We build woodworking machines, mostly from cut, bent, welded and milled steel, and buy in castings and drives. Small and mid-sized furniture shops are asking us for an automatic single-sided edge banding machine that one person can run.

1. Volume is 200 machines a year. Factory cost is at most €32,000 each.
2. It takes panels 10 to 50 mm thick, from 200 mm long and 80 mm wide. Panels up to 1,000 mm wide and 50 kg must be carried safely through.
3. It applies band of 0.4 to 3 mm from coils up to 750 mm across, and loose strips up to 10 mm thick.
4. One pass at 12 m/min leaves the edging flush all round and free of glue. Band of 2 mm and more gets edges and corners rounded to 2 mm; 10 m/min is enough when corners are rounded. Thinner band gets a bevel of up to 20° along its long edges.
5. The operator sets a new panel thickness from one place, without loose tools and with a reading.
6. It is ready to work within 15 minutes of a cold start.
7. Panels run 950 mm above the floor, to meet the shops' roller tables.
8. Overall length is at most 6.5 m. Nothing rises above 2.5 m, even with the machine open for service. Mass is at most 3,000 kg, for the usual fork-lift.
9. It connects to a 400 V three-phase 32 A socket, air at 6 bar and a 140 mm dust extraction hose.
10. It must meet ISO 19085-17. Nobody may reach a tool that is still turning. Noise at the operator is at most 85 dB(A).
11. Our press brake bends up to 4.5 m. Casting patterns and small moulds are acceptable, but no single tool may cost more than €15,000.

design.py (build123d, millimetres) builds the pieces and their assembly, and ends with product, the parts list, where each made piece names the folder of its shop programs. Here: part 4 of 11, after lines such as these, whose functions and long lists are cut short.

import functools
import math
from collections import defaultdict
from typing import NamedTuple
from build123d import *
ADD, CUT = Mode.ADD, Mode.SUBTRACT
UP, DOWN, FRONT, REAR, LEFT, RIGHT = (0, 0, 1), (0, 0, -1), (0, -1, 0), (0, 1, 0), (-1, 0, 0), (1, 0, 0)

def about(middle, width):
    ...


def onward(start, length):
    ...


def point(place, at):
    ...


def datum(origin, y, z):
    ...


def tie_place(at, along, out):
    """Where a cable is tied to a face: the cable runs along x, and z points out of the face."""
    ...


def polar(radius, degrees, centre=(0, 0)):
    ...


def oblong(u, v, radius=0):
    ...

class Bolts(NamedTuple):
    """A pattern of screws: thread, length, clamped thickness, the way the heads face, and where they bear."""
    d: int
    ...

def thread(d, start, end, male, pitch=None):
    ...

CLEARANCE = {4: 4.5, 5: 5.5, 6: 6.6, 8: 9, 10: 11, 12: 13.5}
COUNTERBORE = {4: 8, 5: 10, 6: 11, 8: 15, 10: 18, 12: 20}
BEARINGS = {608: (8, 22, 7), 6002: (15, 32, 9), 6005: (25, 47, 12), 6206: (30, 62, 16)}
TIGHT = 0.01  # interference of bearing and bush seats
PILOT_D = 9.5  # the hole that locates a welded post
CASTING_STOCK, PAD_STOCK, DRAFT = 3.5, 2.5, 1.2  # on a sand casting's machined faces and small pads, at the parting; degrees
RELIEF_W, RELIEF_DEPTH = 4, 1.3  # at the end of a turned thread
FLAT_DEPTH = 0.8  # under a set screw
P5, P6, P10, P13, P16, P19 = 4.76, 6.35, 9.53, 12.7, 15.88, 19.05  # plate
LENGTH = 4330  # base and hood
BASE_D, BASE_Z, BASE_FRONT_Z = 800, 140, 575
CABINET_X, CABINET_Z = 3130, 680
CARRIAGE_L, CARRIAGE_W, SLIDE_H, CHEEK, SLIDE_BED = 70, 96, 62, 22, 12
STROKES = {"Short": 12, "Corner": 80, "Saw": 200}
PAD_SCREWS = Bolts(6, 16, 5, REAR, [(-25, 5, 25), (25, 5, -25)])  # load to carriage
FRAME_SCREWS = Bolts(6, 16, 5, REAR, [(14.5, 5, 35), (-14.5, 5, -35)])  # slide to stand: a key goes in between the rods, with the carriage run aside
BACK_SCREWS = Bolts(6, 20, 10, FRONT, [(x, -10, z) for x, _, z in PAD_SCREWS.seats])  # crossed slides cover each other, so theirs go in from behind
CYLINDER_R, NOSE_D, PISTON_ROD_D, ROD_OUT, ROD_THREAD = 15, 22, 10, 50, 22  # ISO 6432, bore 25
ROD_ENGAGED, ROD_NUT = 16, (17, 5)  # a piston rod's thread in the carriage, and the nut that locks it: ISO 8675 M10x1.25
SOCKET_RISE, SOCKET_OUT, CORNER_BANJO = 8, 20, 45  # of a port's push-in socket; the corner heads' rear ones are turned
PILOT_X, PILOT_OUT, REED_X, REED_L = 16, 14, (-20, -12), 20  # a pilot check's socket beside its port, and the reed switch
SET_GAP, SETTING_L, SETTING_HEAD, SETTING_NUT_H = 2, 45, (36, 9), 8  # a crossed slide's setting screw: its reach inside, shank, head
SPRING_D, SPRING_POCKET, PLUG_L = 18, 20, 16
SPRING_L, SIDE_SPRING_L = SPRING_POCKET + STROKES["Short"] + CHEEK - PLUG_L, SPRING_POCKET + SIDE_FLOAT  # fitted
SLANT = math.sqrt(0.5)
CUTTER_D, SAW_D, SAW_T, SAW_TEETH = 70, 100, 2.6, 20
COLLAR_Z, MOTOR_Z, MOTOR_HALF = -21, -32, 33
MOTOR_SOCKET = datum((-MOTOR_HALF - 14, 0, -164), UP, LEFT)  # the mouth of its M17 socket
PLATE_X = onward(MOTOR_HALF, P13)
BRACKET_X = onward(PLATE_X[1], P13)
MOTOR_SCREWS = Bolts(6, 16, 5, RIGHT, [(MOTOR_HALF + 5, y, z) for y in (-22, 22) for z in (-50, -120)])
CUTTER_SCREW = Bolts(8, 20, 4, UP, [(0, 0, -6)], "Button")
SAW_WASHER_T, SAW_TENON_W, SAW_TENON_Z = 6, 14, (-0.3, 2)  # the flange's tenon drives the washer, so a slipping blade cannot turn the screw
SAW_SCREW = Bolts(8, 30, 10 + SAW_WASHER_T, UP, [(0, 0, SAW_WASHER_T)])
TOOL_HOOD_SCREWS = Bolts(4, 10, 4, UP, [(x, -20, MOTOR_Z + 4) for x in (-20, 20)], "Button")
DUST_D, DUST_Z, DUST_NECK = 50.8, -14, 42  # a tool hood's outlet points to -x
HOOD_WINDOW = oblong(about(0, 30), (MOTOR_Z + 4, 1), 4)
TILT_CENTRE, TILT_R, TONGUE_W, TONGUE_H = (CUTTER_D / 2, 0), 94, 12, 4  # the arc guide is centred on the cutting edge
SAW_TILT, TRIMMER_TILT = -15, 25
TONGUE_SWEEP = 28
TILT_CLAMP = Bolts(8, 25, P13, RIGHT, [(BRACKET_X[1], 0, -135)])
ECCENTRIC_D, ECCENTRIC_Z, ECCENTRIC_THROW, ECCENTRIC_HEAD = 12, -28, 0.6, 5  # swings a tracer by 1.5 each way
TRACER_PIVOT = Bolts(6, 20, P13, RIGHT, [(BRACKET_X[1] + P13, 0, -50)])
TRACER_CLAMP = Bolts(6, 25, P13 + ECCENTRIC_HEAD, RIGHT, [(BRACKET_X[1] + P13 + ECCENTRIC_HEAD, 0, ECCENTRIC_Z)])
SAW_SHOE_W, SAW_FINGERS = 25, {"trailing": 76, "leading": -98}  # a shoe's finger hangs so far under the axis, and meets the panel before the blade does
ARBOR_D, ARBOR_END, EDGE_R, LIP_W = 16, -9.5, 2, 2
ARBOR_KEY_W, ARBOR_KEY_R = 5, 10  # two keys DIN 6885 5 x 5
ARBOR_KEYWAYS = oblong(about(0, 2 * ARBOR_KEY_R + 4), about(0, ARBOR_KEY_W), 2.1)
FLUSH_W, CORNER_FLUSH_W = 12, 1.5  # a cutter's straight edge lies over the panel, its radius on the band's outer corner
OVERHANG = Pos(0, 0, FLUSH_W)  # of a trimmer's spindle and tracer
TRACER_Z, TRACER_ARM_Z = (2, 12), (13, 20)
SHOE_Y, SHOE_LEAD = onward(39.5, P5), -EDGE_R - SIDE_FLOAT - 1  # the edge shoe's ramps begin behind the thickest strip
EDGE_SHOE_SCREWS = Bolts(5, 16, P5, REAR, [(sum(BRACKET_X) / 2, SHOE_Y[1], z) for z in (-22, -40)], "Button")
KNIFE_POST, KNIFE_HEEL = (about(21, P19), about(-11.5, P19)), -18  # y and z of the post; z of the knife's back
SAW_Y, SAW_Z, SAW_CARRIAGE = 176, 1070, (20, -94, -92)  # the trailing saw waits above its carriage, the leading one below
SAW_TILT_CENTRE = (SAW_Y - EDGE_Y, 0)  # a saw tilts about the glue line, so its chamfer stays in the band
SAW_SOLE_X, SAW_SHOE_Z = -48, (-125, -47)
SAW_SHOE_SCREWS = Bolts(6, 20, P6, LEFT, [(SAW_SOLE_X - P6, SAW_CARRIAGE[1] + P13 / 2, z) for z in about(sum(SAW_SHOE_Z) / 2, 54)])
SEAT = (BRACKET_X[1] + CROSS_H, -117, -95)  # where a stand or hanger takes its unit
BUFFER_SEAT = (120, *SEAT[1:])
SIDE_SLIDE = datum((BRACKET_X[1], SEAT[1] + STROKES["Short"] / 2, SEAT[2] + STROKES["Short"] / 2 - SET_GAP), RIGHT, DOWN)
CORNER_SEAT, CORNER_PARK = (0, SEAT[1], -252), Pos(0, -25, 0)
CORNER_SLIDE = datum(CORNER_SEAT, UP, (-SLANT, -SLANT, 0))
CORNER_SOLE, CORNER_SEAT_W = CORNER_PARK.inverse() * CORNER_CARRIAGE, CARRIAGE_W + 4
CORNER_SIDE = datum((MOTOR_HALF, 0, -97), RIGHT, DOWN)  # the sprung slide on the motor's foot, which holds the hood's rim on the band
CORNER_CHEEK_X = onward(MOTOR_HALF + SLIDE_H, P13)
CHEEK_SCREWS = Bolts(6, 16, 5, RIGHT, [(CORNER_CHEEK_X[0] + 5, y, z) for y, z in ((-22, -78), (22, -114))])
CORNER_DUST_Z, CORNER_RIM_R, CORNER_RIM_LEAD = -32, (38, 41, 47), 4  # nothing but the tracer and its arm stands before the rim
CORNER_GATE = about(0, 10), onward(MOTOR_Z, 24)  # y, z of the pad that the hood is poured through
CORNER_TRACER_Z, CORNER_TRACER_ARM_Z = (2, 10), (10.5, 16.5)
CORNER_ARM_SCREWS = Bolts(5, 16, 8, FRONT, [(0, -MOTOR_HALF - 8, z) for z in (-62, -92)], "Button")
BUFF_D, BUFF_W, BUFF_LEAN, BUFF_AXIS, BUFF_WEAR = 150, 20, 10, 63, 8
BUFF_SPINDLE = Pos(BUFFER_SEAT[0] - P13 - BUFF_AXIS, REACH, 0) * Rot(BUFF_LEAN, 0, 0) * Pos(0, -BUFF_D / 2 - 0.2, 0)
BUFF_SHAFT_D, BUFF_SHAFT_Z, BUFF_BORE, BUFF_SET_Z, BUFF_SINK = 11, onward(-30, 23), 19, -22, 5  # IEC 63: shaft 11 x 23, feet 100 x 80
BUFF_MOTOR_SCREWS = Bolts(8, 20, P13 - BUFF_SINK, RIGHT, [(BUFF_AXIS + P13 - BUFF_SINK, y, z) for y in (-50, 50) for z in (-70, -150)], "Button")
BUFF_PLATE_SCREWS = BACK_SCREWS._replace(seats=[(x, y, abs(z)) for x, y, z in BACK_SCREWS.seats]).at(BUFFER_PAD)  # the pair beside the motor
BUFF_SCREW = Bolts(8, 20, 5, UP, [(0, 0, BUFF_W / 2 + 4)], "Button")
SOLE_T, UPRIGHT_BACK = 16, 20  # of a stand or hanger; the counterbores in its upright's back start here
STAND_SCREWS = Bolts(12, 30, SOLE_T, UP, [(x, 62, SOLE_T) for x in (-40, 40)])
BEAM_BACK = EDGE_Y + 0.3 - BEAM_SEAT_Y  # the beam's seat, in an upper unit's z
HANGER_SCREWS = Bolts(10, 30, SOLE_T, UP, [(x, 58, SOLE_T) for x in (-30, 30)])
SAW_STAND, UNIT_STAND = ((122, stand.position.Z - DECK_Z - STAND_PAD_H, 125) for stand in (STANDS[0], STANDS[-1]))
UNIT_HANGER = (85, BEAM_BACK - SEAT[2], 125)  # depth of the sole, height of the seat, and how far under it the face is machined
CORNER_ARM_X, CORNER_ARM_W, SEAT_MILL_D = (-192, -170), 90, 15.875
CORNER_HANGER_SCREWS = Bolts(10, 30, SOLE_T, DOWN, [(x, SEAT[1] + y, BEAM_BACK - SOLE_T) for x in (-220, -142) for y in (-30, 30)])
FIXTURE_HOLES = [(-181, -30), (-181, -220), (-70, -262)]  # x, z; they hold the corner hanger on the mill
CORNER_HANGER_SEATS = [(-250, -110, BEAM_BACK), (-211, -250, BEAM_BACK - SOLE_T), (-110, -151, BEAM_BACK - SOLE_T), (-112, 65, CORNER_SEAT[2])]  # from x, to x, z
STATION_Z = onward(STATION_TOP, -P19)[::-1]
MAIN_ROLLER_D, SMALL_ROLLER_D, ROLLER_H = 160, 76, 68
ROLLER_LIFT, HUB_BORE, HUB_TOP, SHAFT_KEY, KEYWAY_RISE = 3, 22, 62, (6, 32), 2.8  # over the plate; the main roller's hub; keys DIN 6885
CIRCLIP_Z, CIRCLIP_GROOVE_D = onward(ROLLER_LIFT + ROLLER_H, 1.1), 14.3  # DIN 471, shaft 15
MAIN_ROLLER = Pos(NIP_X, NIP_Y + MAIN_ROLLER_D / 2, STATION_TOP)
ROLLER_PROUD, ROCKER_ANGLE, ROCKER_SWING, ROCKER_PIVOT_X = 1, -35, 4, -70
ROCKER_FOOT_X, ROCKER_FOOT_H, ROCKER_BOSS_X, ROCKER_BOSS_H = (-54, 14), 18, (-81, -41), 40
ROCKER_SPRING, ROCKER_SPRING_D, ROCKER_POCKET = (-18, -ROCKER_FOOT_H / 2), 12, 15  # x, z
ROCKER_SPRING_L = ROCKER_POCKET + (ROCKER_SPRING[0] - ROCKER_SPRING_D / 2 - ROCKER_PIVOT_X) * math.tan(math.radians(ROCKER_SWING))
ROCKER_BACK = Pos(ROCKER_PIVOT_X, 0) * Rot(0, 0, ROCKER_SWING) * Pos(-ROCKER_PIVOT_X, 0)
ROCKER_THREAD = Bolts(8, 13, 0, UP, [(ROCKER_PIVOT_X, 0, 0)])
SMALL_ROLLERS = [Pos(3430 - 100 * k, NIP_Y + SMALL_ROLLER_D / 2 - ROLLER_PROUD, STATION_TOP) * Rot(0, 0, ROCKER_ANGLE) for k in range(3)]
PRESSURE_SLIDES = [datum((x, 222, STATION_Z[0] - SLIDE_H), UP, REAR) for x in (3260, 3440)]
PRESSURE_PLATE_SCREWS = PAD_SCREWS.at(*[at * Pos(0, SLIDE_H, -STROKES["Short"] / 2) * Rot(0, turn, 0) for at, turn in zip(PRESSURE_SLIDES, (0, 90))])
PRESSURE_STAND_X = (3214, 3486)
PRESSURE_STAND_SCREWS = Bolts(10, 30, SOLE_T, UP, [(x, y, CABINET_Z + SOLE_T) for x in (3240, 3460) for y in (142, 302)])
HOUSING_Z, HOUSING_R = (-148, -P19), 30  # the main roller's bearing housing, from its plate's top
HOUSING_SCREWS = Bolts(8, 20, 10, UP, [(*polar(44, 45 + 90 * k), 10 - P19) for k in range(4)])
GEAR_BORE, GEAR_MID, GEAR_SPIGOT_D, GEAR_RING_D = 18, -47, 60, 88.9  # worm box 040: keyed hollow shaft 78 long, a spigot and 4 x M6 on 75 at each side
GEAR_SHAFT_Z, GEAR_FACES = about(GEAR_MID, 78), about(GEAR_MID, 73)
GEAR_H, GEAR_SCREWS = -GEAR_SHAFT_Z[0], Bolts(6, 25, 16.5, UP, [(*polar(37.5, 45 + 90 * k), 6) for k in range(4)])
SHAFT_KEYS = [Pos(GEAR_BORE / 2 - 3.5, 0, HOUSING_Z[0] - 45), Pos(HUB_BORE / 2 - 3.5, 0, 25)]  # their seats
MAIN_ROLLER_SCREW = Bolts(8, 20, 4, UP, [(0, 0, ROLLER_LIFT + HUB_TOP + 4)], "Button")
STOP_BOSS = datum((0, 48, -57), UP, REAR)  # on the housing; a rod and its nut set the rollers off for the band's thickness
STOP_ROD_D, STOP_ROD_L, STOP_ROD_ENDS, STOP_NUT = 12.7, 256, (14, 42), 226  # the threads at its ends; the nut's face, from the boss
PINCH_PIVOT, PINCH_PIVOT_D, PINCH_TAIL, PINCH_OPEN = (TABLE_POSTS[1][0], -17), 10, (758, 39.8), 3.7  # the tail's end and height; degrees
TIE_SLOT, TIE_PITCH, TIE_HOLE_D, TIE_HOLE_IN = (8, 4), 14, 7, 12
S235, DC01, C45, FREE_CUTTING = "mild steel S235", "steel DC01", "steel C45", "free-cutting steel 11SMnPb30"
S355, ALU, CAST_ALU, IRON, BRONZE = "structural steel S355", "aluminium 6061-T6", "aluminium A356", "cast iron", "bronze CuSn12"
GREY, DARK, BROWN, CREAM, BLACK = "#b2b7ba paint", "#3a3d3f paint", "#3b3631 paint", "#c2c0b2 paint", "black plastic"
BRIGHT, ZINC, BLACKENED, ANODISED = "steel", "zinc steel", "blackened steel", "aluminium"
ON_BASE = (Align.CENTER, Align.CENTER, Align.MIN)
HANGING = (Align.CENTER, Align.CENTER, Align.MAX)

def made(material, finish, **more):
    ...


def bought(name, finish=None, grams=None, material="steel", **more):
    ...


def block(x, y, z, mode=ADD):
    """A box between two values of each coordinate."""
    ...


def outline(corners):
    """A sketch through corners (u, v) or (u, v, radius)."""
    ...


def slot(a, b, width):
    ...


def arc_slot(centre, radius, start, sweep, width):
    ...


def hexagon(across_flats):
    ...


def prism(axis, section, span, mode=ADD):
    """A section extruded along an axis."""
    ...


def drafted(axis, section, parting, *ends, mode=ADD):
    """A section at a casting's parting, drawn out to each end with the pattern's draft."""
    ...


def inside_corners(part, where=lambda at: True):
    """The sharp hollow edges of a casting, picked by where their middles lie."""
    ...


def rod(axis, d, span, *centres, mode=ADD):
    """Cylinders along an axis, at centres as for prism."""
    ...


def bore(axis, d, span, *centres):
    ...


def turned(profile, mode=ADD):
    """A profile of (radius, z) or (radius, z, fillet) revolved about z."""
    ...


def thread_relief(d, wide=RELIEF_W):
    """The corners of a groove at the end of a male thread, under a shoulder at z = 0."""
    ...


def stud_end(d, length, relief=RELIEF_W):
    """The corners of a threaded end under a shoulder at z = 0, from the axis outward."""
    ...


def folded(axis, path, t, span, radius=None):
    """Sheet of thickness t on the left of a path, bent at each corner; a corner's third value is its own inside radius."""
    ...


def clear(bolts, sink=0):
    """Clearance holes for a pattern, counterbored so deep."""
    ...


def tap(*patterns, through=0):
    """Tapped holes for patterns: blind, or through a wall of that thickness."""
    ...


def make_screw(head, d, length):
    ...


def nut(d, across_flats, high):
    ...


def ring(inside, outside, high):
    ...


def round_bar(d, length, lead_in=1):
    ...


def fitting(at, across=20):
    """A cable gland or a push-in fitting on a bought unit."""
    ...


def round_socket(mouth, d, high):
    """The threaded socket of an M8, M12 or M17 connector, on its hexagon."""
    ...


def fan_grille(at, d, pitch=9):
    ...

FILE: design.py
def coil_spring(wire, turns, length, d=SPRING_D):
    """As fitted, with its ends ground flat."""
    with BuildPart() as spring:
        with BuildLine():
            path = Helix(length / turns, length, (d - wire) / 2)
        with BuildSketch(Plane(path @ 0, z_dir=path % 0)):
            Circle(wire / 2)
        sweep(is_frenet=True)
        rod("Z", 2 * d, (0, length), mode=Mode.INTERSECT)
    return spring.part


@bought("compression spring 2.5 x 18, 7 coils, free length 50, 15 N/mm", BLACKENED, 17, "spring steel")
def make_float_spring():
    return coil_spring(2.5, 7, SPRING_L)


@bought("compression spring 1.6 x 18, 7 coils, free length 45, 3 N/mm", BLACKENED, 6, "spring steel")
def make_upper_float_spring():  # an upper head's own weight does most of the pressing
    return coil_spring(1.6, 7, SPRING_L)


@bought("compression spring 1.6 x 18, 5 coils, free length 45, 3 N/mm", BLACKENED, 5, "spring steel")
def make_side_spring():
    return coil_spring(1.6, 5, SIDE_SPRING_L)


@made(FREE_CUTTING, BLACKENED, threads=[thread(NOSE_D, (0, 0, -RELIEF_W), (0, 0, -PLUG_L), True, 1.5)])
def make_spring_plug():
    with BuildPart() as plug:
        turned([*stud_end(NOSE_D, PLUG_L), (0, 0)])
        prism("Z", hexagon(25.4), (0, 10))
    return plug.part


@made(FREE_CUTTING, ZINC, threads=[thread(NOSE_D, (0, 0, -RELIEF_W), (0, 0, -SETTING_L), True, 1.5)])
def make_setting_screw():  # sets a head for the band's thickness; its own head is knurled
    r, high = SETTING_HEAD[0] / 2, SETTING_HEAD[1]
    with BuildPart() as screw:
        turned([*stud_end(NOSE_D, SETTING_L), (r, 0), (r, high - 1), (r - 1, high), (0, high)])
    return screw.part


@bought("thin lock nut M22x1.5", ZINC, 25, threads=[thread(NOSE_D, (0, 0, SETTING_NUT_H), (0, 0, 0), False, 1.5)])
def make_setting_nut():
    return nut(NOSE_D, 32, SETTING_NUT_H)


def banjo_socket(side, port, turn=0):
    """On a cylinder's port: z is the way out of its push-in socket."""
    return Pos(0, side + SOCKET_RISE, port) * Rot(0, -turn, 0)


def flow_controls(side, ports, turn=0):
    """A banjo throttle G1/8 on each port, its push-in socket toward the cylinder's rear; the rear one may be turned from there."""
    rod("Y", 13, (side - 3, side + 15), *[(0, z) for z in ports])
    for z, degrees in zip(ports, (0, turn)):
        prism("Y", [(u, z + v) for u, v in hexagon(10)], (side + 15, side + 20))
        with Locations(banjo_socket(side, z, degrees)):
            Cylinder(5, SOCKET_OUT, align=ON_BASE)


def cylinder_ports(stroke):
    return 9, 61 + stroke


def cylinder_case(stroke, turn=0):
    end, r = 70 + stroke, CYLINDER_R
    with BuildPart() as case:
        turned([(0, -CHEEK), (NOSE_D / 2, -CHEEK), (NOSE_D / 2, 0), (r, 0), (r, 18), (13.5, 18), (13.5, end - 18), (r, end - 18),
                (r, end), (NOSE_D / 2, end), (NOSE_D / 2, end + 22, 1), (0, end + 22)])
        for side in (-1, 1):  # the rear eye is 16 wide
            block((8 * side, r * side), (-r, r), (end + 2, end + 22), CUT)
        bore("Z", PISTON_ROD_D + 0.05, (-CHEEK, stroke + 40))
        bore("X", 8, (-r, r), (0, end + 12))
        flow_controls(r, cylinder_ports(stroke), turn)
    return case.part


def reed_place(ports, regulated):
    front, rear = ports
    return rear - 32 if regulated else front + 12


def lifting_cylinder(stroke, regulated=False):
    """A pilot check on its holding port keeps a raised head up without air; a reed switch reports it parked."""
    (front, rear), y = cylinder_ports(stroke), CYLINDER_R + SOCKET_RISE
    holding = front if regulated else rear
    with BuildPart() as case:
        add(cylinder_case(stroke, CORNER_BANJO * regulated))
        rod("X", 12, (0, 22), (y, holding))  # pilot check
        rod("Z", 8, onward(holding, PILOT_OUT), (PILOT_X, y))
        block(REED_X, about(0, 8), onward(reed_place((front, rear), regulated), REED_L))
        if regulated:
            rod("X", 14, (0, 22), (y, rear))  # sets the tracer's force, about 60 N; the check's pilot is tapped off ahead of it
            rod("X", 9, (22, 28), (y, rear))
            rod("Z", 8, onward(rear, -PILOT_OUT), (PILOT_X, y))
    return case.part


def cylinder_name(stroke):
    fittings = {STROKES["Short"]: " and rod lock nut", STROKES["Saw"]: ", rod lock nut, pilot check and reed switch",
                STROKES["Corner"]: ", rod lock nut, port regulator, pilot check and reed switch"}.get(stroke, "")
    return f"air cylinder ISO 6432, bore 25, stroke {stroke}, cushioned, with flow controls{fittings}, 6 bar"


def air_cylinder(stroke):
    return bought(cylinder_name(stroke), "stainless steel", 200 + stroke // 2,
                  threads=[thread(NOSE_D, (0, 0, 0), (0, 0, -CHEEK), True, 1.5)])


def piston_rod(stroke):
    return bought(cylinder_name(stroke), "chrome", 60 + stroke * 3 // 5,
                  threads=[thread(PISTON_ROD_D, (0, 0, ROD_THREAD), (0, 0, 0), True, 1.25)])


def slide_piston_rod(size):
    """With the cylinder's own rod nut, drawn tight on the carriage's face."""
    across_flats, high = ROD_NUT
    with BuildPart() as ram:
        add(round_bar(PISTON_ROD_D, ROD_OUT + STROKES[size] + 40))
        prism("Z", hexagon(across_flats), onward(ROD_ENGAGED, high))
    return ram.part


@air_cylinder(STROKES["Short"])
def make_short_cylinder():
    return cylinder_case(STROKES["Short"])


@piston_rod(STROKES["Short"])
def make_short_piston_rod():
    return slide_piston_rod("Short")


@air_cylinder(STROKES["Corner"])
def make_corner_cylinder():
    return lifting_cylinder(STROKES["Corner"], True)


@piston_rod(STROKES["Corner"])
def make_corner_piston_rod():
    return slide_piston_rod("Corner")


@air_cylinder(STROKES["Saw"])
def make_saw_cylinder():
    return lifting_cylinder(STROKES["Saw"])


@piston_rod(STROKES["Saw"])
def make_saw_piston_rod():
    return slide_piston_rod("Saw")


# ---------------------------------------------------------------- Cutting and finishing units


def angle_top(high):
    """An upright's top, and what the draft adds to its foot."""
    top = high + 46
    return top, math.ceil((top + CASTING_STOCK) * math.tan(math.radians(DRAFT)))


def rib_ties(deep, high):
    """On the slanted edge of a stand's rib."""
    top, lean = angle_top(high)
    foot, edge = Vector(0, deep, SOLE_T), Vector(0, 28 + lean - deep, top - SOLE_T)
    return [tie_place(foot + edge.normalized() * up, edge, Vector(RIGHT).cross(-edge)) for up in range(100, int(edge.length) - 60, 250)]


def angle_casting(deep, high):
    """A sole and a ribbed upright, parted under the sole."""
    parting, (top, lean) = -CASTING_STOCK, angle_top(high)
    side, front, back, rib = 48 + lean, -2 - lean, 16 + lean, 4 + lean
    with BuildPart() as casting:
        drafted("Z", [(-side, front), (side, front), (side, back), (rib, back, 5), (rib, deep - 6), (-rib, deep - 6), (-rib, back, 5), (-side, back)], parting, top)
        prism("X", [(deep, SOLE_T), (back + 12, top), (deep, top)], (-side, side), CUT)
        drafted("Z", [(-side - 5, front), (side + 5, front), (side + 5, deep, 6), (-side - 5, deep, 6)], parting, SOLE_T)
        ledge = casting.faces().filter_by(Plane.XY).sort_by(Axis.Z)[1].edges()
        fillet([edge for edge in ledge if abs(edge.center().X) < side and edge.center().Y < deep - 5], 3)
    return casting.part


def upright_screws(high):
    """From behind an upright, two of four hold a floating slide or a buffer's plate."""
    return BACK_SCREWS.at(*[datum((0, 0, high), FRONT, along) for along in (UP, RIGHT)])


def angle_bracket(deep, high, machined, screws, slanted=False, square=False):
    """Its face takes a slide at 45 degrees, or a unit square to it."""
    with BuildPart() as bracket:
        add(angle_casting(deep, high))
        split(bisect_by=Plane.XY)
        block((-deep, deep), (-deep, 0), (high - machined, high + deep), CUT)
        clear(screws)
        if slanted:
            tap(FRAME_SCREWS.at(datum((0, 0, high), FRONT, (SLANT, 0, SLANT))))
            bore("X", TIE_HOLE_D, about(0, 40), *[point(at, (0, 0, -TIE_HOLE_IN))[1:] for at in rib_ties(deep, high)])
        if square:
            clear(upright_screws(high), UPRIGHT_BACK - BACK_SCREWS.grip)
    return bracket.part


@made(IRON, DARK)
def make_saw_stand():
    return angle_bracket(*SAW_STAND, STAND_SCREWS, slanted=True)


@made(IRON, DARK)
def make_unit_stand():
    return angle_bracket(*UNIT_STAND, STAND_SCREWS, slanted=True, square=True)


@made(CAST_ALU, DARK)
def make_unit_hanger():
    return angle_bracket(*UNIT_HANGER, HANGER_SCREWS, square=True)


def corner_hanger_casting():
    (x0, x1), stock = CORNER_ARM_X, CASTING_STOCK
    seat, under, sole = CORNER_SEAT[2] + stock, BEAM_BACK - SOLE_T - stock, BEAM_BACK + stock
    with BuildPart() as casting:
        drafted("Y", [(52, seat, 3), (x1, seat, 10), (x1, under, 6), (x1 + 46, under, 3), (x1 + 46, sole, 3), (x0 - 46, sole, 3), (x0 - 46, under, 3),
                      (x0, under, 6), (x0, seat - 24, 30), (52, seat - 24, 3)], SEAT[1], *about(SEAT[1], CORNER_ARM_W))
    return casting.part


@made(CAST_ALU, DARK)
def make_corner_hanger():
    with BuildPart() as hanger:
        add(corner_hanger_casting())
        for a, b, z in CORNER_HANGER_SEATS:
            beside = z + math.copysign(SEAT_MILL_D / 2, b - a)
            prism("Y", slot((a, beside), (b, beside), SEAT_MILL_D), about(SEAT[1], CORNER_ARM_W), CUT)
        bore("Y", CLEARANCE[8], about(SEAT[1], CORNER_ARM_W), *FIXTURE_HOLES)
        clear(CORNER_HANGER_SCREWS)
        tap(FRAME_SCREWS.at(CORNER_SLIDE))
    return hanger.part


def spindle_motor(length, *seats):
    end = MOTOR_Z - length
    with BuildPart() as case:
        prism("Z", oblong(about(0, 2 * MOTOR_HALF), about(0, 2 * MOTOR_HALF), 5), (end, MOTOR_Z))
        chamfer(case.edges().group_by(Axis.Z)[0], 2)
        with Locations((-MOTOR_HALF, 0, MOTOR_Z - 65)), GridLocations(0, 9, 1, 6):  # cooling fins
            Box(10, 4, 90, mode=CUT)
        with Locations((0, 0, end)), GridLocations(7, 0, 7, 1):  # fan grille
            Box(4, 46, 4, mode=CUT)
        round_socket(MOTOR_SOCKET, 17, 14)
        bore("Z", 20.1, onward(MOTOR_Z, -20))
        bore("Z", 34.2, (MOTOR_Z - 19.9, MOTOR_Z - 100.1))
        tap(TOOL_HOOD_SCREWS, *seats)
    return case.part


def spindle_rotor():
    nose = -10
    with BuildPart() as rotor:
        turned([(0, MOTOR_Z - 100), (17, MOTOR_Z - 100), (17, MOTOR_Z - 20), (10, MOTOR_Z - 20), (10, MOTOR_Z + 2), (15, MOTOR_Z + 2),
                (15, COLLAR_Z), (7.99, COLLAR_Z), (7.99, nose, 0.5), (0, nose)])
        block(about(0, 2 * ARBOR_KEY_R), about(0, ARBOR_KEY_W - 0.03), (COLLAR_Z, nose - 1))
        tap(CUTTER_SCREW)
    return rotor.part


SMALL_SPINDLE, LARGE_SPINDLE = (f"high-frequency motor 400 V 200 Hz {kw} kW 12000 rpm, shaft 16 with two keys 5 x 5, socket M17" for kw in (0.35, 0.55))
LEFT_HAND = ", tapped M8 left-hand"  # seen from its screw the lower trimmer turns clockwise and every other tool anticlockwise: drag tightens them all
SPINDLE_THREADS, TRIMMER_FOOT, CORNER_FOOT = TOOL_HOOD_SCREWS.threads(), MOTOR_SCREWS.at(OVERHANG.inverse()), FRAME_SCREWS.at(CORNER_SIDE)


@bought(SMALL_SPINDLE, DARK, 2200, ALU, threads=MOTOR_SCREWS.threads() + CORNER_FOOT.threads() + CORNER_ARM_SCREWS.threads() + SPINDLE_THREADS)
def make_spindle_motor():
    return spindle_motor(150, MOTOR_SCREWS, CORNER_FOOT, CORNER_ARM_SCREWS)


@bought(SMALL_SPINDLE, BRIGHT, 650, threads=CUTTER_SCREW.threads())
def make_spindle_rotor():
    return spindle_rotor()


@bought(LARGE_SPINDLE, DARK, 2900, ALU, threads=TRIMMER_FOOT.threads() + SPINDLE_THREADS)
def make_trimmer_motor():
    return spindle_motor(180, TRIMMER_FOOT)


@bought(LARGE_SPINDLE, BRIGHT, 800, threads=CUTTER_SCREW.threads())
def make_trimmer_rotor():
    return spindle_rotor()


@bought(LARGE_SPINDLE + LEFT_HAND, DARK, 2900, ALU, threads=TRIMMER_FOOT.threads() + SPINDLE_THREADS)
def make_lower_trimmer_motor():
    return spindle_motor(180, TRIMMER_FOOT)


@bought(LARGE_SPINDLE + LEFT_HAND, BRIGHT, 800, threads=CUTTER_SCREW.threads())
def make_lower_trimmer_rotor():
    return spindle_rotor()


@bought("button head screw M8 x 20, left-hand thread, class 10.9", BLACKENED, 10, threads=[thread(CUTTER_SCREW.d, (0, 0, 0), (0, 0, -CUTTER_SCREW.length), True)])
def make_lower_cutter_screw():
    with BuildPart() as screw:
        add(make_screw(CUTTER_SCREW.head, CUTTER_SCREW.d, CUTTER_SCREW.length))
        turned(oblong((5, 5.5), (2.5, CUTTER_SCREW.d)), CUT)  # a groove in the head marks the hand
    return screw.part


def tool_hood(tool_d, mouth, side):
    """A cup round the tool, open beyond y = mouth and x = side."""
    r = tool_d / 2
    with BuildPart() as hood:
        rod("Z", tool_d + 14, (MOTOR_Z, 0))
        block(about(0, 2 * tool_d), (mouth, tool_d), (MOTOR_Z, 0), CUT)
        block((side, tool_d), about(0, 2 * tool_d), (MOTOR_Z, 0), CUT)
        rod("X", DUST_D, (-r - DUST_NECK, 1 - r), (0, DUST_Z))
        for floor, radius in ((datum((-r - 4, 0, DUST_Z), UP, LEFT), DUST_D / 2 - 4), (Pos(0, 0, MOTOR_Z + 4), r + 3)):
            with BuildPart(mode=Mode.PRIVATE) as hollow:
                turned([(0, 0), (radius, 0, 1), (radius, DUST_D), (0, DUST_D)])
            add(floor * hollow.part, mode=CUT)
        prism("X", HOOD_WINDOW, (-r - 8, 0), CUT)
        bore("Z", 34, onward(MOTOR_Z, 4))
        clear(TOOL_HOOD_SCREWS)
    return hood.part


@made(CAST_ALU, DARK)
def make_chip_hood():
    return tool_hood(CUTTER_D, 27, MOTOR_HALF - 2)


@made(CAST_ALU, DARK)
def make_saw_guard():
    return tool_hood(SAW_D, 30, PLATE_X[1] - 2)


def corner_hood_window():
    """The opening from the cup into the neck, which lies behind the band's face."""
    with BuildSketch() as window:
        with Locations((0, CORNER_DUST_Z)):
            Circle(DUST_D / 2 - 4)
        add(outline(oblong(about(0, DUST_D), (MOTOR_Z + 4, 0))), mode=Mode.INTERSECT)
    return window.sketch


@made("alloy steel 42CrMo4", "chrome")
def make_corner_hood():  # its rim is the side tracer: it glides on the band's face all round the cutter
    (inside, land, outside), face = CORNER_RIM_R, -EDGE_R
    with BuildPart() as hood:
        turned([(0, MOTOR_Z), (outside, MOTOR_Z), (outside, face - CORNER_RIM_LEAD), (land, face), (0, face)])
        block((land, outside), *CORNER_GATE)
        rod("X", DUST_D, (-CUTTER_D / 2 - DUST_NECK, -MOTOR_HALF - 1), (0, CORNER_DUST_Z))
        bore("X", DUST_D - 8, (-CUTTER_D / 2 - DUST_NECK, -inside), (0, CORNER_DUST_Z))
        turned([(0, MOTOR_Z + 4), (inside, MOTOR_Z + 4, 1), (inside, 0), (0, 0)], CUT)
        prism("X", corner_hood_window(), (-outside, 0), CUT)
        bore("Z", 34, onward(MOTOR_Z, 4))
        clear(TOOL_HOOD_SCREWS)
    return hood.part


def keyed_bore():
    bore("Z", ARBOR_D, (COLLAR_Z, ARBOR_END))
    prism("Z", ARBOR_KEYWAYS, (COLLAR_Z, ARBOR_END), CUT)


def cutter_blank(front, flush):
    """Straight from its front, then a radius that runs out on a narrow lip, and a hub."""
    r, lip = CUTTER_D / 2, front - flush - EDGE_R
    tip = r + EDGE_R + 0.2
    with BuildPart() as blank:
        turned([(0, front), (r, front), (r, lip, EDGE_R), (tip, lip), (tip, lip - LIP_W), (15, lip - LIP_W), (15, COLLAR_Z), (0, COLLAR_Z)])
        keyed_bore()
        clear(CUTTER_SCREW, 8)
    return blank.part


def cutter_teeth():
    """Four teeth, each with a raked face, a narrow land, a relieved back and a gullet."""
    r = CUTTER_D / 2
    return [c for k in range(0, 360, 90) for c in (polar(r + 3, k - 1), polar(r + 3, k + 1), (*polar(r - 2, k + 8), 4.5), polar(r - 3, k + 34), polar(r - 4, k + 58), (*polar(r - 14, k + 96), 4.5))]


def cutter(front, flush, left=False):
    with BuildPart() as body:
        add(cutter_blank(front, flush))
        prism("Z", cutter_teeth() if left else [(x, -y, *radius) for x, y, *radius in cutter_teeth()[::-1]], (COLLAR_Z, front), Mode.INTERSECT)
    return body.part


TRIMMING_CUTTER = "carbide-tipped edge trimming cutter 70 x 16 with double keyway, 4 teeth, straight with radius 2, 18000 rpm"


@bought(TRIMMING_CUTTER + ", right hand", BRIGHT, 350)
def make_trimming_cutter():
    return cutter(0, FLUSH_W)


@bought(TRIMMING_CUTTER + ", left hand", BRIGHT, 350)
def make_lower_trimming_cutter():  # both trimmers cut against the feed
    return cutter(0, FLUSH_W, left=True)


@bought("carbide-tipped corner rounding cutter 70 x 16 with double keyway, 4 teeth, radius 2, 18000 rpm, right hand", BRIGHT, 185)
def make_corner_cutter():
    return cutter(CORNER_FLUSH_W, CORNER_FLUSH_W)


def saw_flange_blank():
    with BuildPart() as blank:
        turned([(0, COLLAR_Z), (15, COLLAR_Z), (20, -8), (20, -SAW_T), (10.99, -SAW_T), (10.99, SAW_TENON_Z[1]), (0, SAW_TENON_Z[1])])
    return blank.part


@made(C45, BLACKENED)
def make_saw_flange():
    with BuildPart() as flange:
        add(saw_flange_blank())
        for side in (-1, 1):
            block((side * (SAW_TENON_W / 2 - 0.05), side * SAW_TENON_W), about(0, SAW_D), SAW_TENON_Z, CUT)
        keyed_bore()
        clear(SAW_SCREW)
    return flange.part


@made(C45, BLACKENED)
def make_saw_washer():
    with BuildPart() as washer:
        add(ring(CLEARANCE[SAW_SCREW.d], 40, SAW_WASHER_T))
        prism("Z", oblong(about(0, SAW_TENON_W), about(0, 25), 3.5), (0, SAW_TENON_Z[1] + 0.5), CUT)
    return washer.part


@bought("carbide-tipped saw blade 100 x 2.6 x 22, 20 teeth", BRIGHT, 130)
def make_saw_blade():
    step = 360 / SAW_TEETH
    with BuildPart() as blade:
        prism("Z", [c for k in range(SAW_TEETH) for c in (polar(SAW_D / 2, k * step), polar(SAW_D / 2 - 7, (k + 0.05) * step))], (-SAW_T, 0))
        bore("Z", 22, (-SAW_T, 0))
    return blade.part


def saw_shoe(finger):
    """Its edge is flush with the blade at the glue line and rides on the panel's end. It stands on the bracket, and so does not tilt."""
    beyond, half, (back, front), knee = SAW_D / 2 + 2, SAW_SHOE_W / 2, SAW_SHOE_Z, SAW_SOLE_X + 20
    heel = math.copysign(half, finger)
    with BuildPart() as shoe:
        folded("Z", [(SAW_SOLE_X, SAW_CARRIAGE[1]), (SAW_SOLE_X, beyond), (knee, beyond)], P6, SAW_SHOE_Z, 11)
        prism("Y", [(knee, back), (-half, back, 10), (half, back + 30, 10), (half, 0), (-half, 0), (-half, front, 10), (knee, front)], onward(beyond, P6))
        prism("Y", [(heel, 0), (finger, 0, 2), (finger, -12, 4), (heel, -SAW_SHOE_W)], onward(beyond, P6))
        clear(SAW_SHOE_SCREWS)
    return shoe.part


@made(S355, "chrome")
def make_leading_saw_shoe():  # waits in the panel's way; the panel pushes the saw down its slide
    return saw_shoe(SAW_FINGERS["leading"])


@made(S355, "chrome")
def make_trailing_saw_shoe():  # waits over the thickest panel, drops behind it and catches it up
    return saw_shoe(SAW_FINGERS["trailing"])


@made(C45, BLACKENED)
def make_tool_washer():
    return ring(9, 40, 4)


def tongue_middle(centre):
    """The angle about the centre of tilt at which the arc guide crosses the spindle's axis."""
    return -math.degrees(math.acos(-centre[0] / TILT_R))


def tilt_plate(centre):
    with BuildPart() as plate:
        prism("X", oblong(about(0, 2 * MOTOR_HALF), (-150, -34), 4), PLATE_X)
        prism("X", arc_slot(centre, TILT_R, tongue_middle(centre) - TONGUE_SWEEP / 2, TONGUE_SWEEP, TONGUE_W - 0.05), onward(PLATE_X[1], TONGUE_H))
        clear(MOTOR_SCREWS, 8)
        tap(TILT_CLAMP)
    return plate.part


@made(ALU, ANODISED)
def make_tilt_plate():
    return tilt_plate(TILT_CENTRE)


@made(ALU, ANODISED)
def make_saw_tilt_plate():
    return tilt_plate(SAW_TILT_CENTRE)


def tilt_way(centre, sweep):
    """The groove for a tilt plate's tongue and the slot for its clamp screw."""
    _, y, z = TILT_CLAMP.seats[0]
    y, z, room = y - centre[0], z - centre[1], TONGUE_SWEEP + 2
    prism("X", arc_slot(centre, TILT_R, tongue_middle(centre) - room / 2 + min(sweep, 0), room + abs(sweep), TONGUE_W), onward(BRACKET_X[0], TONGUE_H + 0.3), CUT)
    prism("X", arc_slot(centre, math.hypot(y, z), math.degrees(math.atan2(z, y)), sweep, 8.2), BRACKET_X, CUT)


def saw_bracket_section():
    (x0, x1), y = BRACKET_X, SAW_CARRIAGE[1]
    return [(SAW_SOLE_X, y), (x1, y), (x1, MOTOR_HALF + 2), (x0, MOTOR_HALF + 2), (x0, y + P13, 3), (SAW_SOLE_X, y + P13)]


@made(ALU, ANODISED)
def make_saw_bracket():
    with BuildPart() as bracket:
        prism("Z", saw_bracket_section(), about(SAW_CARRIAGE[2], 128))
        tilt_way(SAW_TILT_CENTRE, SAW_TILT)
        clear(PAD_SCREWS.at(datum(SAW_CARRIAGE, REAR, (SLANT, 0, SLANT))), 8)
        tap(SAW_SHOE_SCREWS)
    return bracket.part


@made(ALU, ANODISED)
def make_trimmer_plate():
    with BuildPart() as plate:
        prism("X", [(-155, -45, 5), (-155, -140, 5), (-20, -160, 20), (76, -160, 8), (76, -80, 8), (SHOE_Y[0], -52, 3), (SHOE_Y[0], SHOE_LEAD),
                    (20, SHOE_LEAD, 5), (12, -7, 5), (-12, -7, 5), (-50, -45, 20)], BRACKET_X)
        tilt_way(TILT_CENTRE, TRIMMER_TILT)
        clear(BACK_SCREWS.at(SIDE_SLIDE), 8)
        tap(TRACER_PIVOT.at(OVERHANG), TRACER_CLAMP.at(OVERHANG), through=P13)
        tap(EDGE_SHOE_SCREWS)
    return plate.part


@made("wear steel 450 HB", "chrome")
def make_edge_shoe():  # glides on the band's face, and so holds the tool's radius on its corner
    (_, end), face = BRACKET_X, -EDGE_R
    with BuildPart() as shoe:
        prism("Y", [(-45, -17, 1), (-45, SHOE_LEAD, 1), (-15, face, 20), (15, face, 20), (45, SHOE_LEAD, 3), (end, SHOE_LEAD, 2),
                    (end, -48, 2), (46, -48, 2), (46, -29, 4), (35, -17, 4)], SHOE_Y)
        clear(EDGE_SHOE_SCREWS)
    return shoe.part


@made(S235, BLACKENED)
def make_tracer_arm():
    (x0, x1), (z0, z1) = onward(BRACKET_X[1], P13), TRACER_ARM_Z
    with BuildPart() as arm:
        prism("Y", [(x0, -60), (x1, -60), (x1, z1, 8), (-12, z1), (-12, z0), (x0, z0, 4)], about(0, P19))
        prism("X", slot(*[(0, z) for z in about(ECCENTRIC_Z, 3 * ECCENTRIC_THROW)], ECCENTRIC_D), (x0, x1), CUT)
        bore("Z", 8 - 2 * TIGHT, TRACER_ARM_Z)
        clear(TRACER_PIVOT)
    return arm.part

@made(FREE_CUTTING, ZINC)
def make_depth_eccentric():  # sets the depth of cut; its screw clamps it and the arm
    with BuildPart() as eccentric:
        prism("Z", hexagon(19.05), (0, ECCENTRIC_HEAD))
        rod("Z", ECCENTRIC_D - 0.1, (-12, 0))
        chamfer(eccentric.edges().sort_by(Axis.Z)[0], 0.5)
        bore("Z", 6.2, (-12, ECCENTRIC_HEAD), (0, -ECCENTRIC_THROW))
    return eccentric.part


@bought("ISO2338 8x14")
def make_tracer_pin():
    return round_bar(8, 14, 0.8)


def tracer(z0, z1):
    _, outside, wide = BEARINGS[608]
    seat = (outside - TIGHT) / 2
    with BuildPart() as roller:
        turned([(9, z0), (CUTTER_D / 2, z0, 1), (CUTTER_D / 2, z1, 3), (seat, z1), (seat, z1 - wide), (9, z1 - wide)])  # bearing 608
    return roller.part


@made("tool steel O1", "chrome")
def make_tracer():
    return tracer(*TRACER_Z)


@made("tool steel O1", "chrome")
def make_corner_tracer():
    return tracer(*CORNER_TRACER_Z)


@made(S235, BLACKENED)
def make_corner_tracer_arm():  # comes round the hood on the side away from the panel
    (z0, z1), seat, back, inner = CORNER_TRACER_ARM_Z, -MOTOR_HALF, -MOTOR_HALF - CORNER_ARM_SCREWS.grip, -CORNER_RIM_R[2] - 2
    with BuildPart() as arm:
        prism("X", [(seat, -102), (seat, MOTOR_Z - 3), (inner, MOTOR_Z - 3, 3), (inner, z0, 3), (10, z0), (10, z1), (inner - 11, z1, 8),
                    (inner - 11, -44, 6), (back, -53, 3), (back, -102)], about(0, P19))
        bore("Z", 8 - 2 * TIGHT, CORNER_TRACER_ARM_Z)
        clear(CORNER_ARM_SCREWS)
    return arm.part


def corner_bracket_casting():
    """A sole for one carriage and a cheek for the other, parted at the cheek's back."""
    (_, y, z), (face, back), stock = CORNER_SOLE.position, CORNER_CHEEK_X, CASTING_STOCK
    with BuildPart() as casting:
        drafted("X", [(y + 20, z + 2, 3), (MOTOR_HALF, z + 2, 3), (MOTOR_HALF, -66, 5), (-MOTOR_HALF, -66, 10), (y + 20, z + 34, 5)], back, face - stock)
        drafted("X", oblong((y - 48, y + 80), (z - stock - 2, z + 17), 3), back, -45)
        fillet(inside_corners(casting.part, lambda at: at.X < back - 1), 2)
    return casting.part


@made(CAST_ALU, DARK)
def make_corner_bracket():
    z = (CORNER_SOLE.position.Z, 0)
    with BuildPart() as bracket:
        add(corner_bracket_casting())
        split(bisect_by=Plane.XY.offset(z[0]))
        block((0, CORNER_CHEEK_X[0]), about(0, CORNER_SEAT_W), z, CUT)
        clear(PAD_SCREWS.at(CORNER_SOLE), 12)
        clear(CHEEK_SCREWS, 8)
    return bracket.part


KNIFE_SCREW, LOWER_KNIFE_SCREW = (Bolts(4, 10, 2, side, [(side[0], 21, -10)], "Button") for side in (LEFT, RIGHT))
KNIFE_FOOT = 13


@made(S235, BLACKENED)
def make_scraper_holder():
    with BuildPart() as holder:
        prism("X", [(-155, -45, 5), (-155, -140, 5), (-70, -140, 20), (SHOE_Y[0], -58, 10), (SHOE_Y[0], SHOE_LEAD), (32, SHOE_LEAD, 3),
                    (32, -1), (-12, -1, 5), (-50, -45, 20)], BRACKET_X)
        clear(BACK_SCREWS.at(SIDE_SLIDE), 8)
        tap(TRACER_PIVOT, TRACER_CLAMP, through=P13)
        tap(EDGE_SHOE_SCREWS)
        bore("X", PILOT_D, BRACKET_X, LOWER_KNIFE_SCREW.seats[0][1:])  # a driver reaches the lower knife's screw
    return holder.part


@made(S235, BLACKENED)
def make_knife_post():  # a step behind the knife keeps it from turning
    with BuildPart() as pillar:
        block((-1, BRACKET_X[0]), *KNIFE_POST)
        block((-1, 1), KNIFE_POST[0], (KNIFE_HEEL, 0), CUT)
        tap(KNIFE_SCREW)
    return pillar.part


@bought("carbide scraper knife 20 x 25 x 2, radius 2", BRIGHT, 13, "tungsten carbide")
def make_scraper_knife():
    with BuildPart() as knife:
        prism("X", [(KNIFE_FOOT, 1.8), (KNIFE_FOOT, KNIFE_HEEL), (38, KNIFE_HEEL), (38, -EDGE_R), (CUTTER_D / 2, -EDGE_R, EDGE_R), (CUTTER_D / 2, 1.8)], (-1, 1))
        chamfer([edge for edge in knife.edges().group_by(Axis.X)[-1] if edge.center().Y > CUTTER_D / 2 - 1 and edge.center().Z > -EDGE_R - 1], 1.9)  # the bevel
        clear(KNIFE_SCREW)
    return knife.part


@made(S235, BLACKENED)
def make_lower_knife_post():  # reaches under the knife, which stands on it, and backs it from the far side
    (_, top), z, foot = *KNIFE_POST, KNIFE_FOOT
    with BuildPart() as pillar:
        prism("Z", [(BRACKET_X[0], foot - P19), (BRACKET_X[0], foot), (-5, foot), (-5, foot + 3), (-1, foot + 3), (-1, top), (-15, top, 3), (-20, foot - P19, 5)], z)
        tap(LOWER_KNIFE_SCREW, through=P19)
    return pillar.part


@bought("carbide scraper knife 20 x 25 x 2, radius 2, left hand", BRIGHT, 13, "tungsten carbide")
def make_lower_scraper_knife():
    with BuildPart() as knife:
        mirror(make_scraper_knife(), Plane.YZ)
    return knife.part


@made(ALU, ANODISED)
def make_buffer_plate():
    x = onward(BUFFER_SEAT[0], -P13)
    with BuildPart() as plate:
        prism("X", [(-155, -55, 5), (-155, -135, 5), (-75, -185, 10), (58, -170, 5), (45, -55, 5)], x)
        tap(BUFF_PLATE_SCREWS, through=P13)
        for _, y, z in BUFF_MOTOR_SCREWS.at(BUFF_SPINDLE).seats:  # the motor follows its wheel's wear
            for wide, deep in ((CLEARANCE[8], P13), (COUNTERBORE[8], BUFF_SINK)):
                prism("X", slot((y, z), (y + BUFF_WEAR, z), wide), onward(x[0], -deep), CUT)
    return plate.part


BUFFER_MOTOR = "three-phase motor IEC 63 B3, feet tapped M8, 400 V 0.18 kW 2800 rpm"
BUFFER_GLAND = datum((-73, 0, -135), LEFT, DOWN)


@bought(BUFFER_MOTOR, DARK, 3400, CAST_ALU, threads=BUFF_MOTOR_SCREWS.threads())
def make_buffer_motor():
    with BuildPart() as case:
        prism("Z", [polar(57 if k % 4 < 2 else 50, 5.625 * k) for k in range(64)], (-160, -30))
        prism("Z", oblong(about(0, 118), about(0, 118), 35), (-215, -160))
        fillet(case.edges().group_by(Axis.Z)[0], 8)
        fan_grille(Pos(0, 0, -215), 84)
        for side in (-1, 1):  # feet
            prism("Z", [(25, side * 30), (BUFF_AXIS, side * 30), (BUFF_AXIS, side * 60), (BUFF_AXIS - 13, side * 60), (BUFF_AXIS - 13, side * 42), (25, side * 42)], (-160, -60))
        prism("X", oblong(about(0, 70), (-135, -60), 8), (-88, -40))  # terminal box
        fitting(BUFFER_GLAND)
        bore("Z", 12.1, (-50, -30))
        bore("Z", 50.2, (-130.1, -49.9))
        tap(BUFF_MOTOR_SCREWS)
    return case.part


@bought(BUFFER_MOTOR, BRIGHT, 1100)
def make_buffer_rotor():
    (shoulder, end), r = BUFF_SHAFT_Z, BUFF_SHAFT_D / 2 - 0.01
    with BuildPart() as rotor:
        turned([(0, -130), (25, -130), (25, -50), (6, -50), (6, shoulder), (r, shoulder), (r, end, 0.5), (0, end)])
        block((-r, r), (BUFF_SHAFT_D / 2 - FLAT_DEPTH, r), (shoulder + 2, end), CUT)
    return rotor.part


@made(C45, BLACKENED)
def make_buffer_arbor():  # on the IEC 63 shaft
    (shoulder, end), back = BUFF_SHAFT_Z, -BUFF_W / 2
    with BuildPart() as arbor:
        turned([(0, shoulder + 1), (14, shoulder + 1), (14, back - 5), (20, back - 5), (20, back), (BUFF_BORE / 2, back), (BUFF_BORE / 2, -back - 1), (0, -back - 1)])
        bore("Z", BUFF_SHAFT_D, (shoulder, end + 1))
        bore("Y", 5, (0, 14), (0, BUFF_SET_Z))
        tap(BUFF_SCREW)
    return arbor.part


@bought("pleated cloth buffing wheel 150 x 20 x 19 with a steel centre", "#e4dcc8 paint", 160, "fabric")
def make_buffing_wheel():
    with BuildPart() as wheel:
        turned([(9.5, -BUFF_W / 2), (BUFF_D / 2, -BUFF_W / 2, 5), (BUFF_D / 2, BUFF_W / 2, 5), (9.5, BUFF_W / 2)])
        with Locations(*[Pos(0, 0, side * BUFF_W / 2) * Rot(0, 0, 5 * side) for side in (-1, 1)]), PolarLocations(BUFF_D / 2, 18):  # pleats
            Box(90, 5, 5, rotation=(45, 0, 0), mode=CUT)
    return wheel.part


# ---------------------------------------------------------------- Pressure zone


def pressure_stand_casting():
    """An I-section, parted through its web."""
    (x0, x1), (_, y, top), stock = PRESSURE_STAND_X, PRESSURE_SLIDES[0].position, CASTING_STOCK + 1
    with BuildPart() as casting:
        drafted("Y", oblong((x0, x1), (CABINET_Z - stock, CABINET_Z + SOLE_T + 3), 4), y, *about(y, 192))
        drafted("Y", oblong((x0, x1), (top - 19, top + stock), 4), y, *about(y, 112))
        drafted("Y", oblong((x0 + 12, x1 - 12), (CABINET_Z, top)), y, *about(y, 16))
        fillet([edge for edge in casting.edges().filter_by(Axis.X) if 7 < abs(edge.center().Y - y) < 9], 6)
    return casting.part


@made(IRON, DARK)
def make_pressure_stand():
    with BuildPart() as stand:
        add(pressure_stand_casting())
        block((0, LENGTH), (0, BASE_D), (CABINET_Z, PRESSURE_SLIDES[0].position.Z), Mode.INTERSECT)
        clear(PRESSURE_STAND_SCREWS, 4)
        tap(FRAME_SCREWS.at(*PRESSURE_SLIDES))
    return stand.part


@made(ALU, DARK, threads=ROCKER_THREAD.at(*SMALL_ROLLERS).threads())
def make_pressure_plate():
    """A rocker's foot lands flat on its window's wall at either end of the swing."""
    ends = (ROCKER_FOOT_X[0] - 4, ROCKER_FOOT_X[1] + 4)
    window = outline([*[(x, -P19 / 2, 3) for x in ends], *[(*point(ROCKER_BACK, (x, P19 / 2, 0))[:2], 3) for x in ends[::-1]]])
    with BuildPart() as plate:
        prism("Z", oblong((3155, 3640), (138, 272), 8), STATION_Z)
        extrude([at * window.face() for at in SMALL_ROLLERS], P19, dir=DOWN, mode=CUT)
        tap(ROCKER_THREAD.at(*SMALL_ROLLERS), through=P19)
        bore("Z", 42, STATION_Z, tuple(MAIN_ROLLER.position)[:2])
        clear(PRESSURE_PLATE_SCREWS, 15)
        clear(HOUSING_SCREWS.at(MAIN_ROLLER), 10)
    return plate.part


@made(S235, BLACKENED, threads=[thread(12, (0, 0, 0), (0, 0, -ROCKER_FOOT_H), False)])
def make_roller_rocker():
    (heel, toe), (tail, knee), sole, top = ROCKER_FOOT_X, ROCKER_BOSS_X, -ROCKER_FOOT_H, ROCKER_BOSS_H - 0.2
    with BuildPart() as rocker:
        prism("Y", [(heel, sole, 2), (toe, sole, 2), (toe, 0, 2), (knee, 0, 3), (knee, top, 8), (tail, top, 2), (tail, 0, 2), (heel, 0, 3)], about(0, P19))
        bore("Z", PINCH_PIVOT_D, (0, top), (ROCKER_PIVOT_X, 0))
        bore("Z", 12, (sole, 0))
        bore("Y", ROCKER_SPRING_D + 1, onward(P19 / 2, -ROCKER_POCKET), ROCKER_SPRING)
    return rocker.part


@bought("compression spring 1.6 x 12, 6 coils, free length 26, 10 N/mm", BLACKENED, 3, "spring steel")
def make_rocker_spring():
    return coil_spring(1.6, 6, ROCKER_SPRING_L, ROCKER_SPRING_D)


@made(FREE_CUTTING, BLACKENED, threads=[thread(12, (0, 0, -RELIEF_W), (0, 0, -18), True)])
def make_roller_axle():
    seat, groove, (z0, z1) = 7.5 + TIGHT / 2, CIRCLIP_GROOVE_D / 2, CIRCLIP_Z  # bearing 6002
    with BuildPart() as axle:
        turned([(0, -18), (4.8, -18), (6, -16.8), *thread_relief(12), (seat, 0), (seat, z0), (groove, z0), (groove, z1), (seat, z1),
                (seat, z1 + 1.3), (seat - 0.6, z1 + 2), (0, z1 + 2)])
        prism("Z", hexagon(17.462), (0, ROLLER_LIFT))
    return axle.part


@bought("circlip DIN 471 15 x 1", BLACKENED, 1, "spring steel", flexible=True)
def make_circlip():
    with BuildPart() as clip:
        add(ring(CIRCLIP_GROOVE_D, 18.7, 1))
        block(about(0, 2), (0, 10), (0, 1), CUT)
    return clip.part


@made(C45, "chrome")
def make_small_roller():
    seat, deep = (BEARINGS[6002][1] - TIGHT) / 2, BEARINGS[6002][2]
    end = [(14, deep), (seat, deep), (seat, 0.5), (seat + 0.5, 0), (SMALL_ROLLER_D / 2, 0, 1)]  # bearing 6002
    with BuildPart() as roller:
        turned(end + [(r, ROLLER_H - z, *rest) for r, z, *rest in end[::-1]])
    return roller.part


def keyway(bore_d, span):
    """In a hub, for a key 6 x 6 to DIN 6885."""
    block((0, bore_d / 2 + KEYWAY_RISE), about(0, SHAFT_KEY[0]), span, CUT)


@made(C45, "chrome")
def make_main_roller():
    r, hub = MAIN_ROLLER_D / 2, HUB_BORE / 2
    with BuildPart() as roller:
        turned([(hub, 0.5), (hub + 0.5, 0), (r, 0, 1), (r, ROLLER_H, 1), (21, ROLLER_H), (21, HUB_TOP), (hub, HUB_TOP)])
        keyway(HUB_BORE, (0, ROLLER_H))
    return roller.part


@bought("parallel key DIN 6885 A 6 x 6 x 32", BRIGHT, 9)
def make_shaft_key():
    wide, long = SHAFT_KEY
    with BuildPart() as key:
        prism("X", slot(*[(0, z) for z in about(0, long - wide)], wide), (0, wide))
    return key.part


@made(C45, BRIGHT)
def make_main_roller_shaft():
    (z0, z1), seat, drive_r, hub_r = HOUSING_Z, 12.5 + TIGHT / 2, GEAR_BORE / 2 - 0.02, HUB_BORE / 2 - 0.02
    end, top = z0 - 70, ROLLER_LIFT + HUB_TOP - 0.5
    with BuildPart() as shaft:
        turned([(0, end), (drive_r, end, 1), (drive_r, z0), (seat - 0.5, z0), (seat, z0 + 1), (seat, z0 + 12), (15.875, z0 + 12), (15.875, z1 - 12), (seat, z1 - 12),
                (seat, z1), (12.4, z1 + 1), (12.4, ROLLER_LIFT), (hub_r, ROLLER_LIFT), (hub_r, top, 1), (0, top)])  # bearing 6005
        add([at * make_shaft_key() for at in SHAFT_KEYS], mode=CUT)
        tap(MAIN_ROLLER_SCREW)
    return shaft.part


def roller_housing_casting():
    """A tube between a round and a square flange, parted through its axis."""
    (z0, z1), stock = HOUSING_Z, CASTING_STOCK
    with BuildPart() as casting:
        drafted("Y", oblong((-60, 60), (z1 - 15, z1 + stock)), 0, -60, 60)
        rod("Z", 108, (z0, 0), mode=Mode.INTERSECT)
        turned([(0, z0), (HOUSING_R, z0), (HOUSING_R, z1 - 21, 8), (38, z1 - 13), (0, z1 - 13)])
        drafted("Y", oblong(about(0, 90), (z0 + GEAR_FACES[1] - stock, z0 + 9), 3), 0, -45, 45)
        with Locations(STOP_BOSS):
            Cone(13, 10, 25, align=HANGING)
        fillet(inside_corners(casting.part, lambda at: abs(at.Z - STOP_BOSS.position.Z) < 15), 3)
    return casting.part


def roller_housing_core():
    with BuildPart() as core:
        rod("Z", 40, (HOUSING_Z[0] - 35, HOUSING_Z[1] + 35))
    return core.part


STOP_THREAD = Bolts(8, STOP_ROD_ENDS[0], 0, UP, [(0, 0, 0)]).at(STOP_BOSS)


@made(IRON, "#8a7434 paint", threads=STOP_THREAD.threads())
def make_roller_housing():
    (z0, z1), (_, outside, deep) = HOUSING_Z, BEARINGS[6005]
    with BuildPart() as housing:
        add(roller_housing_casting())
        add(roller_housing_core(), mode=CUT)
        rod("Z", MAIN_ROLLER_D, (z0 + GEAR_FACES[1], z1), mode=Mode.INTERSECT)
        bore("Z", GEAR_SPIGOT_D + 0.1, onward(z0, GEAR_FACES[1]))
        turned(oblong((HOUSING_R + 1.5, MAIN_ROLLER_D), onward(z0 + GEAR_SCREWS.seats[0][2], 5)), CUT)  # seat of the gearbox's screws
        for seat in (onward(z0, deep), onward(z1, -deep)):
            bore("Z", outside - TIGHT, seat)  # bearing 6005
        tap(HOUSING_SCREWS, through=20)
        clear(GEAR_SCREWS.at(Pos(0, 0, z0)))
        tap(STOP_THREAD)
    return housing.part


@made(FREE_CUTTING, BLACKENED, threads=[thread(8, (0, 0, -RELIEF_W), (0, 0, -STOP_ROD_ENDS[0]), True),
                                        thread(8, (0, 0, STOP_ROD_L - STOP_ROD_ENDS[1] + RELIEF_W), (0, 0, STOP_ROD_L), True)])
def make_stop_rod():
    r, (foot, tail) = STOP_ROD_D / 2, STOP_ROD_ENDS
    shoulder = STOP_ROD_L - tail
    with BuildPart() as bar:
        turned([*stud_end(8, foot), (r, 0), (r, shoulder), *[(radius, shoulder - z) for radius, z in stud_end(8, tail)[::-1]]])
        bore("X", 5, about(0, STOP_ROD_D), (0, shoulder - 20))  # for a tommy bar
    return bar.part
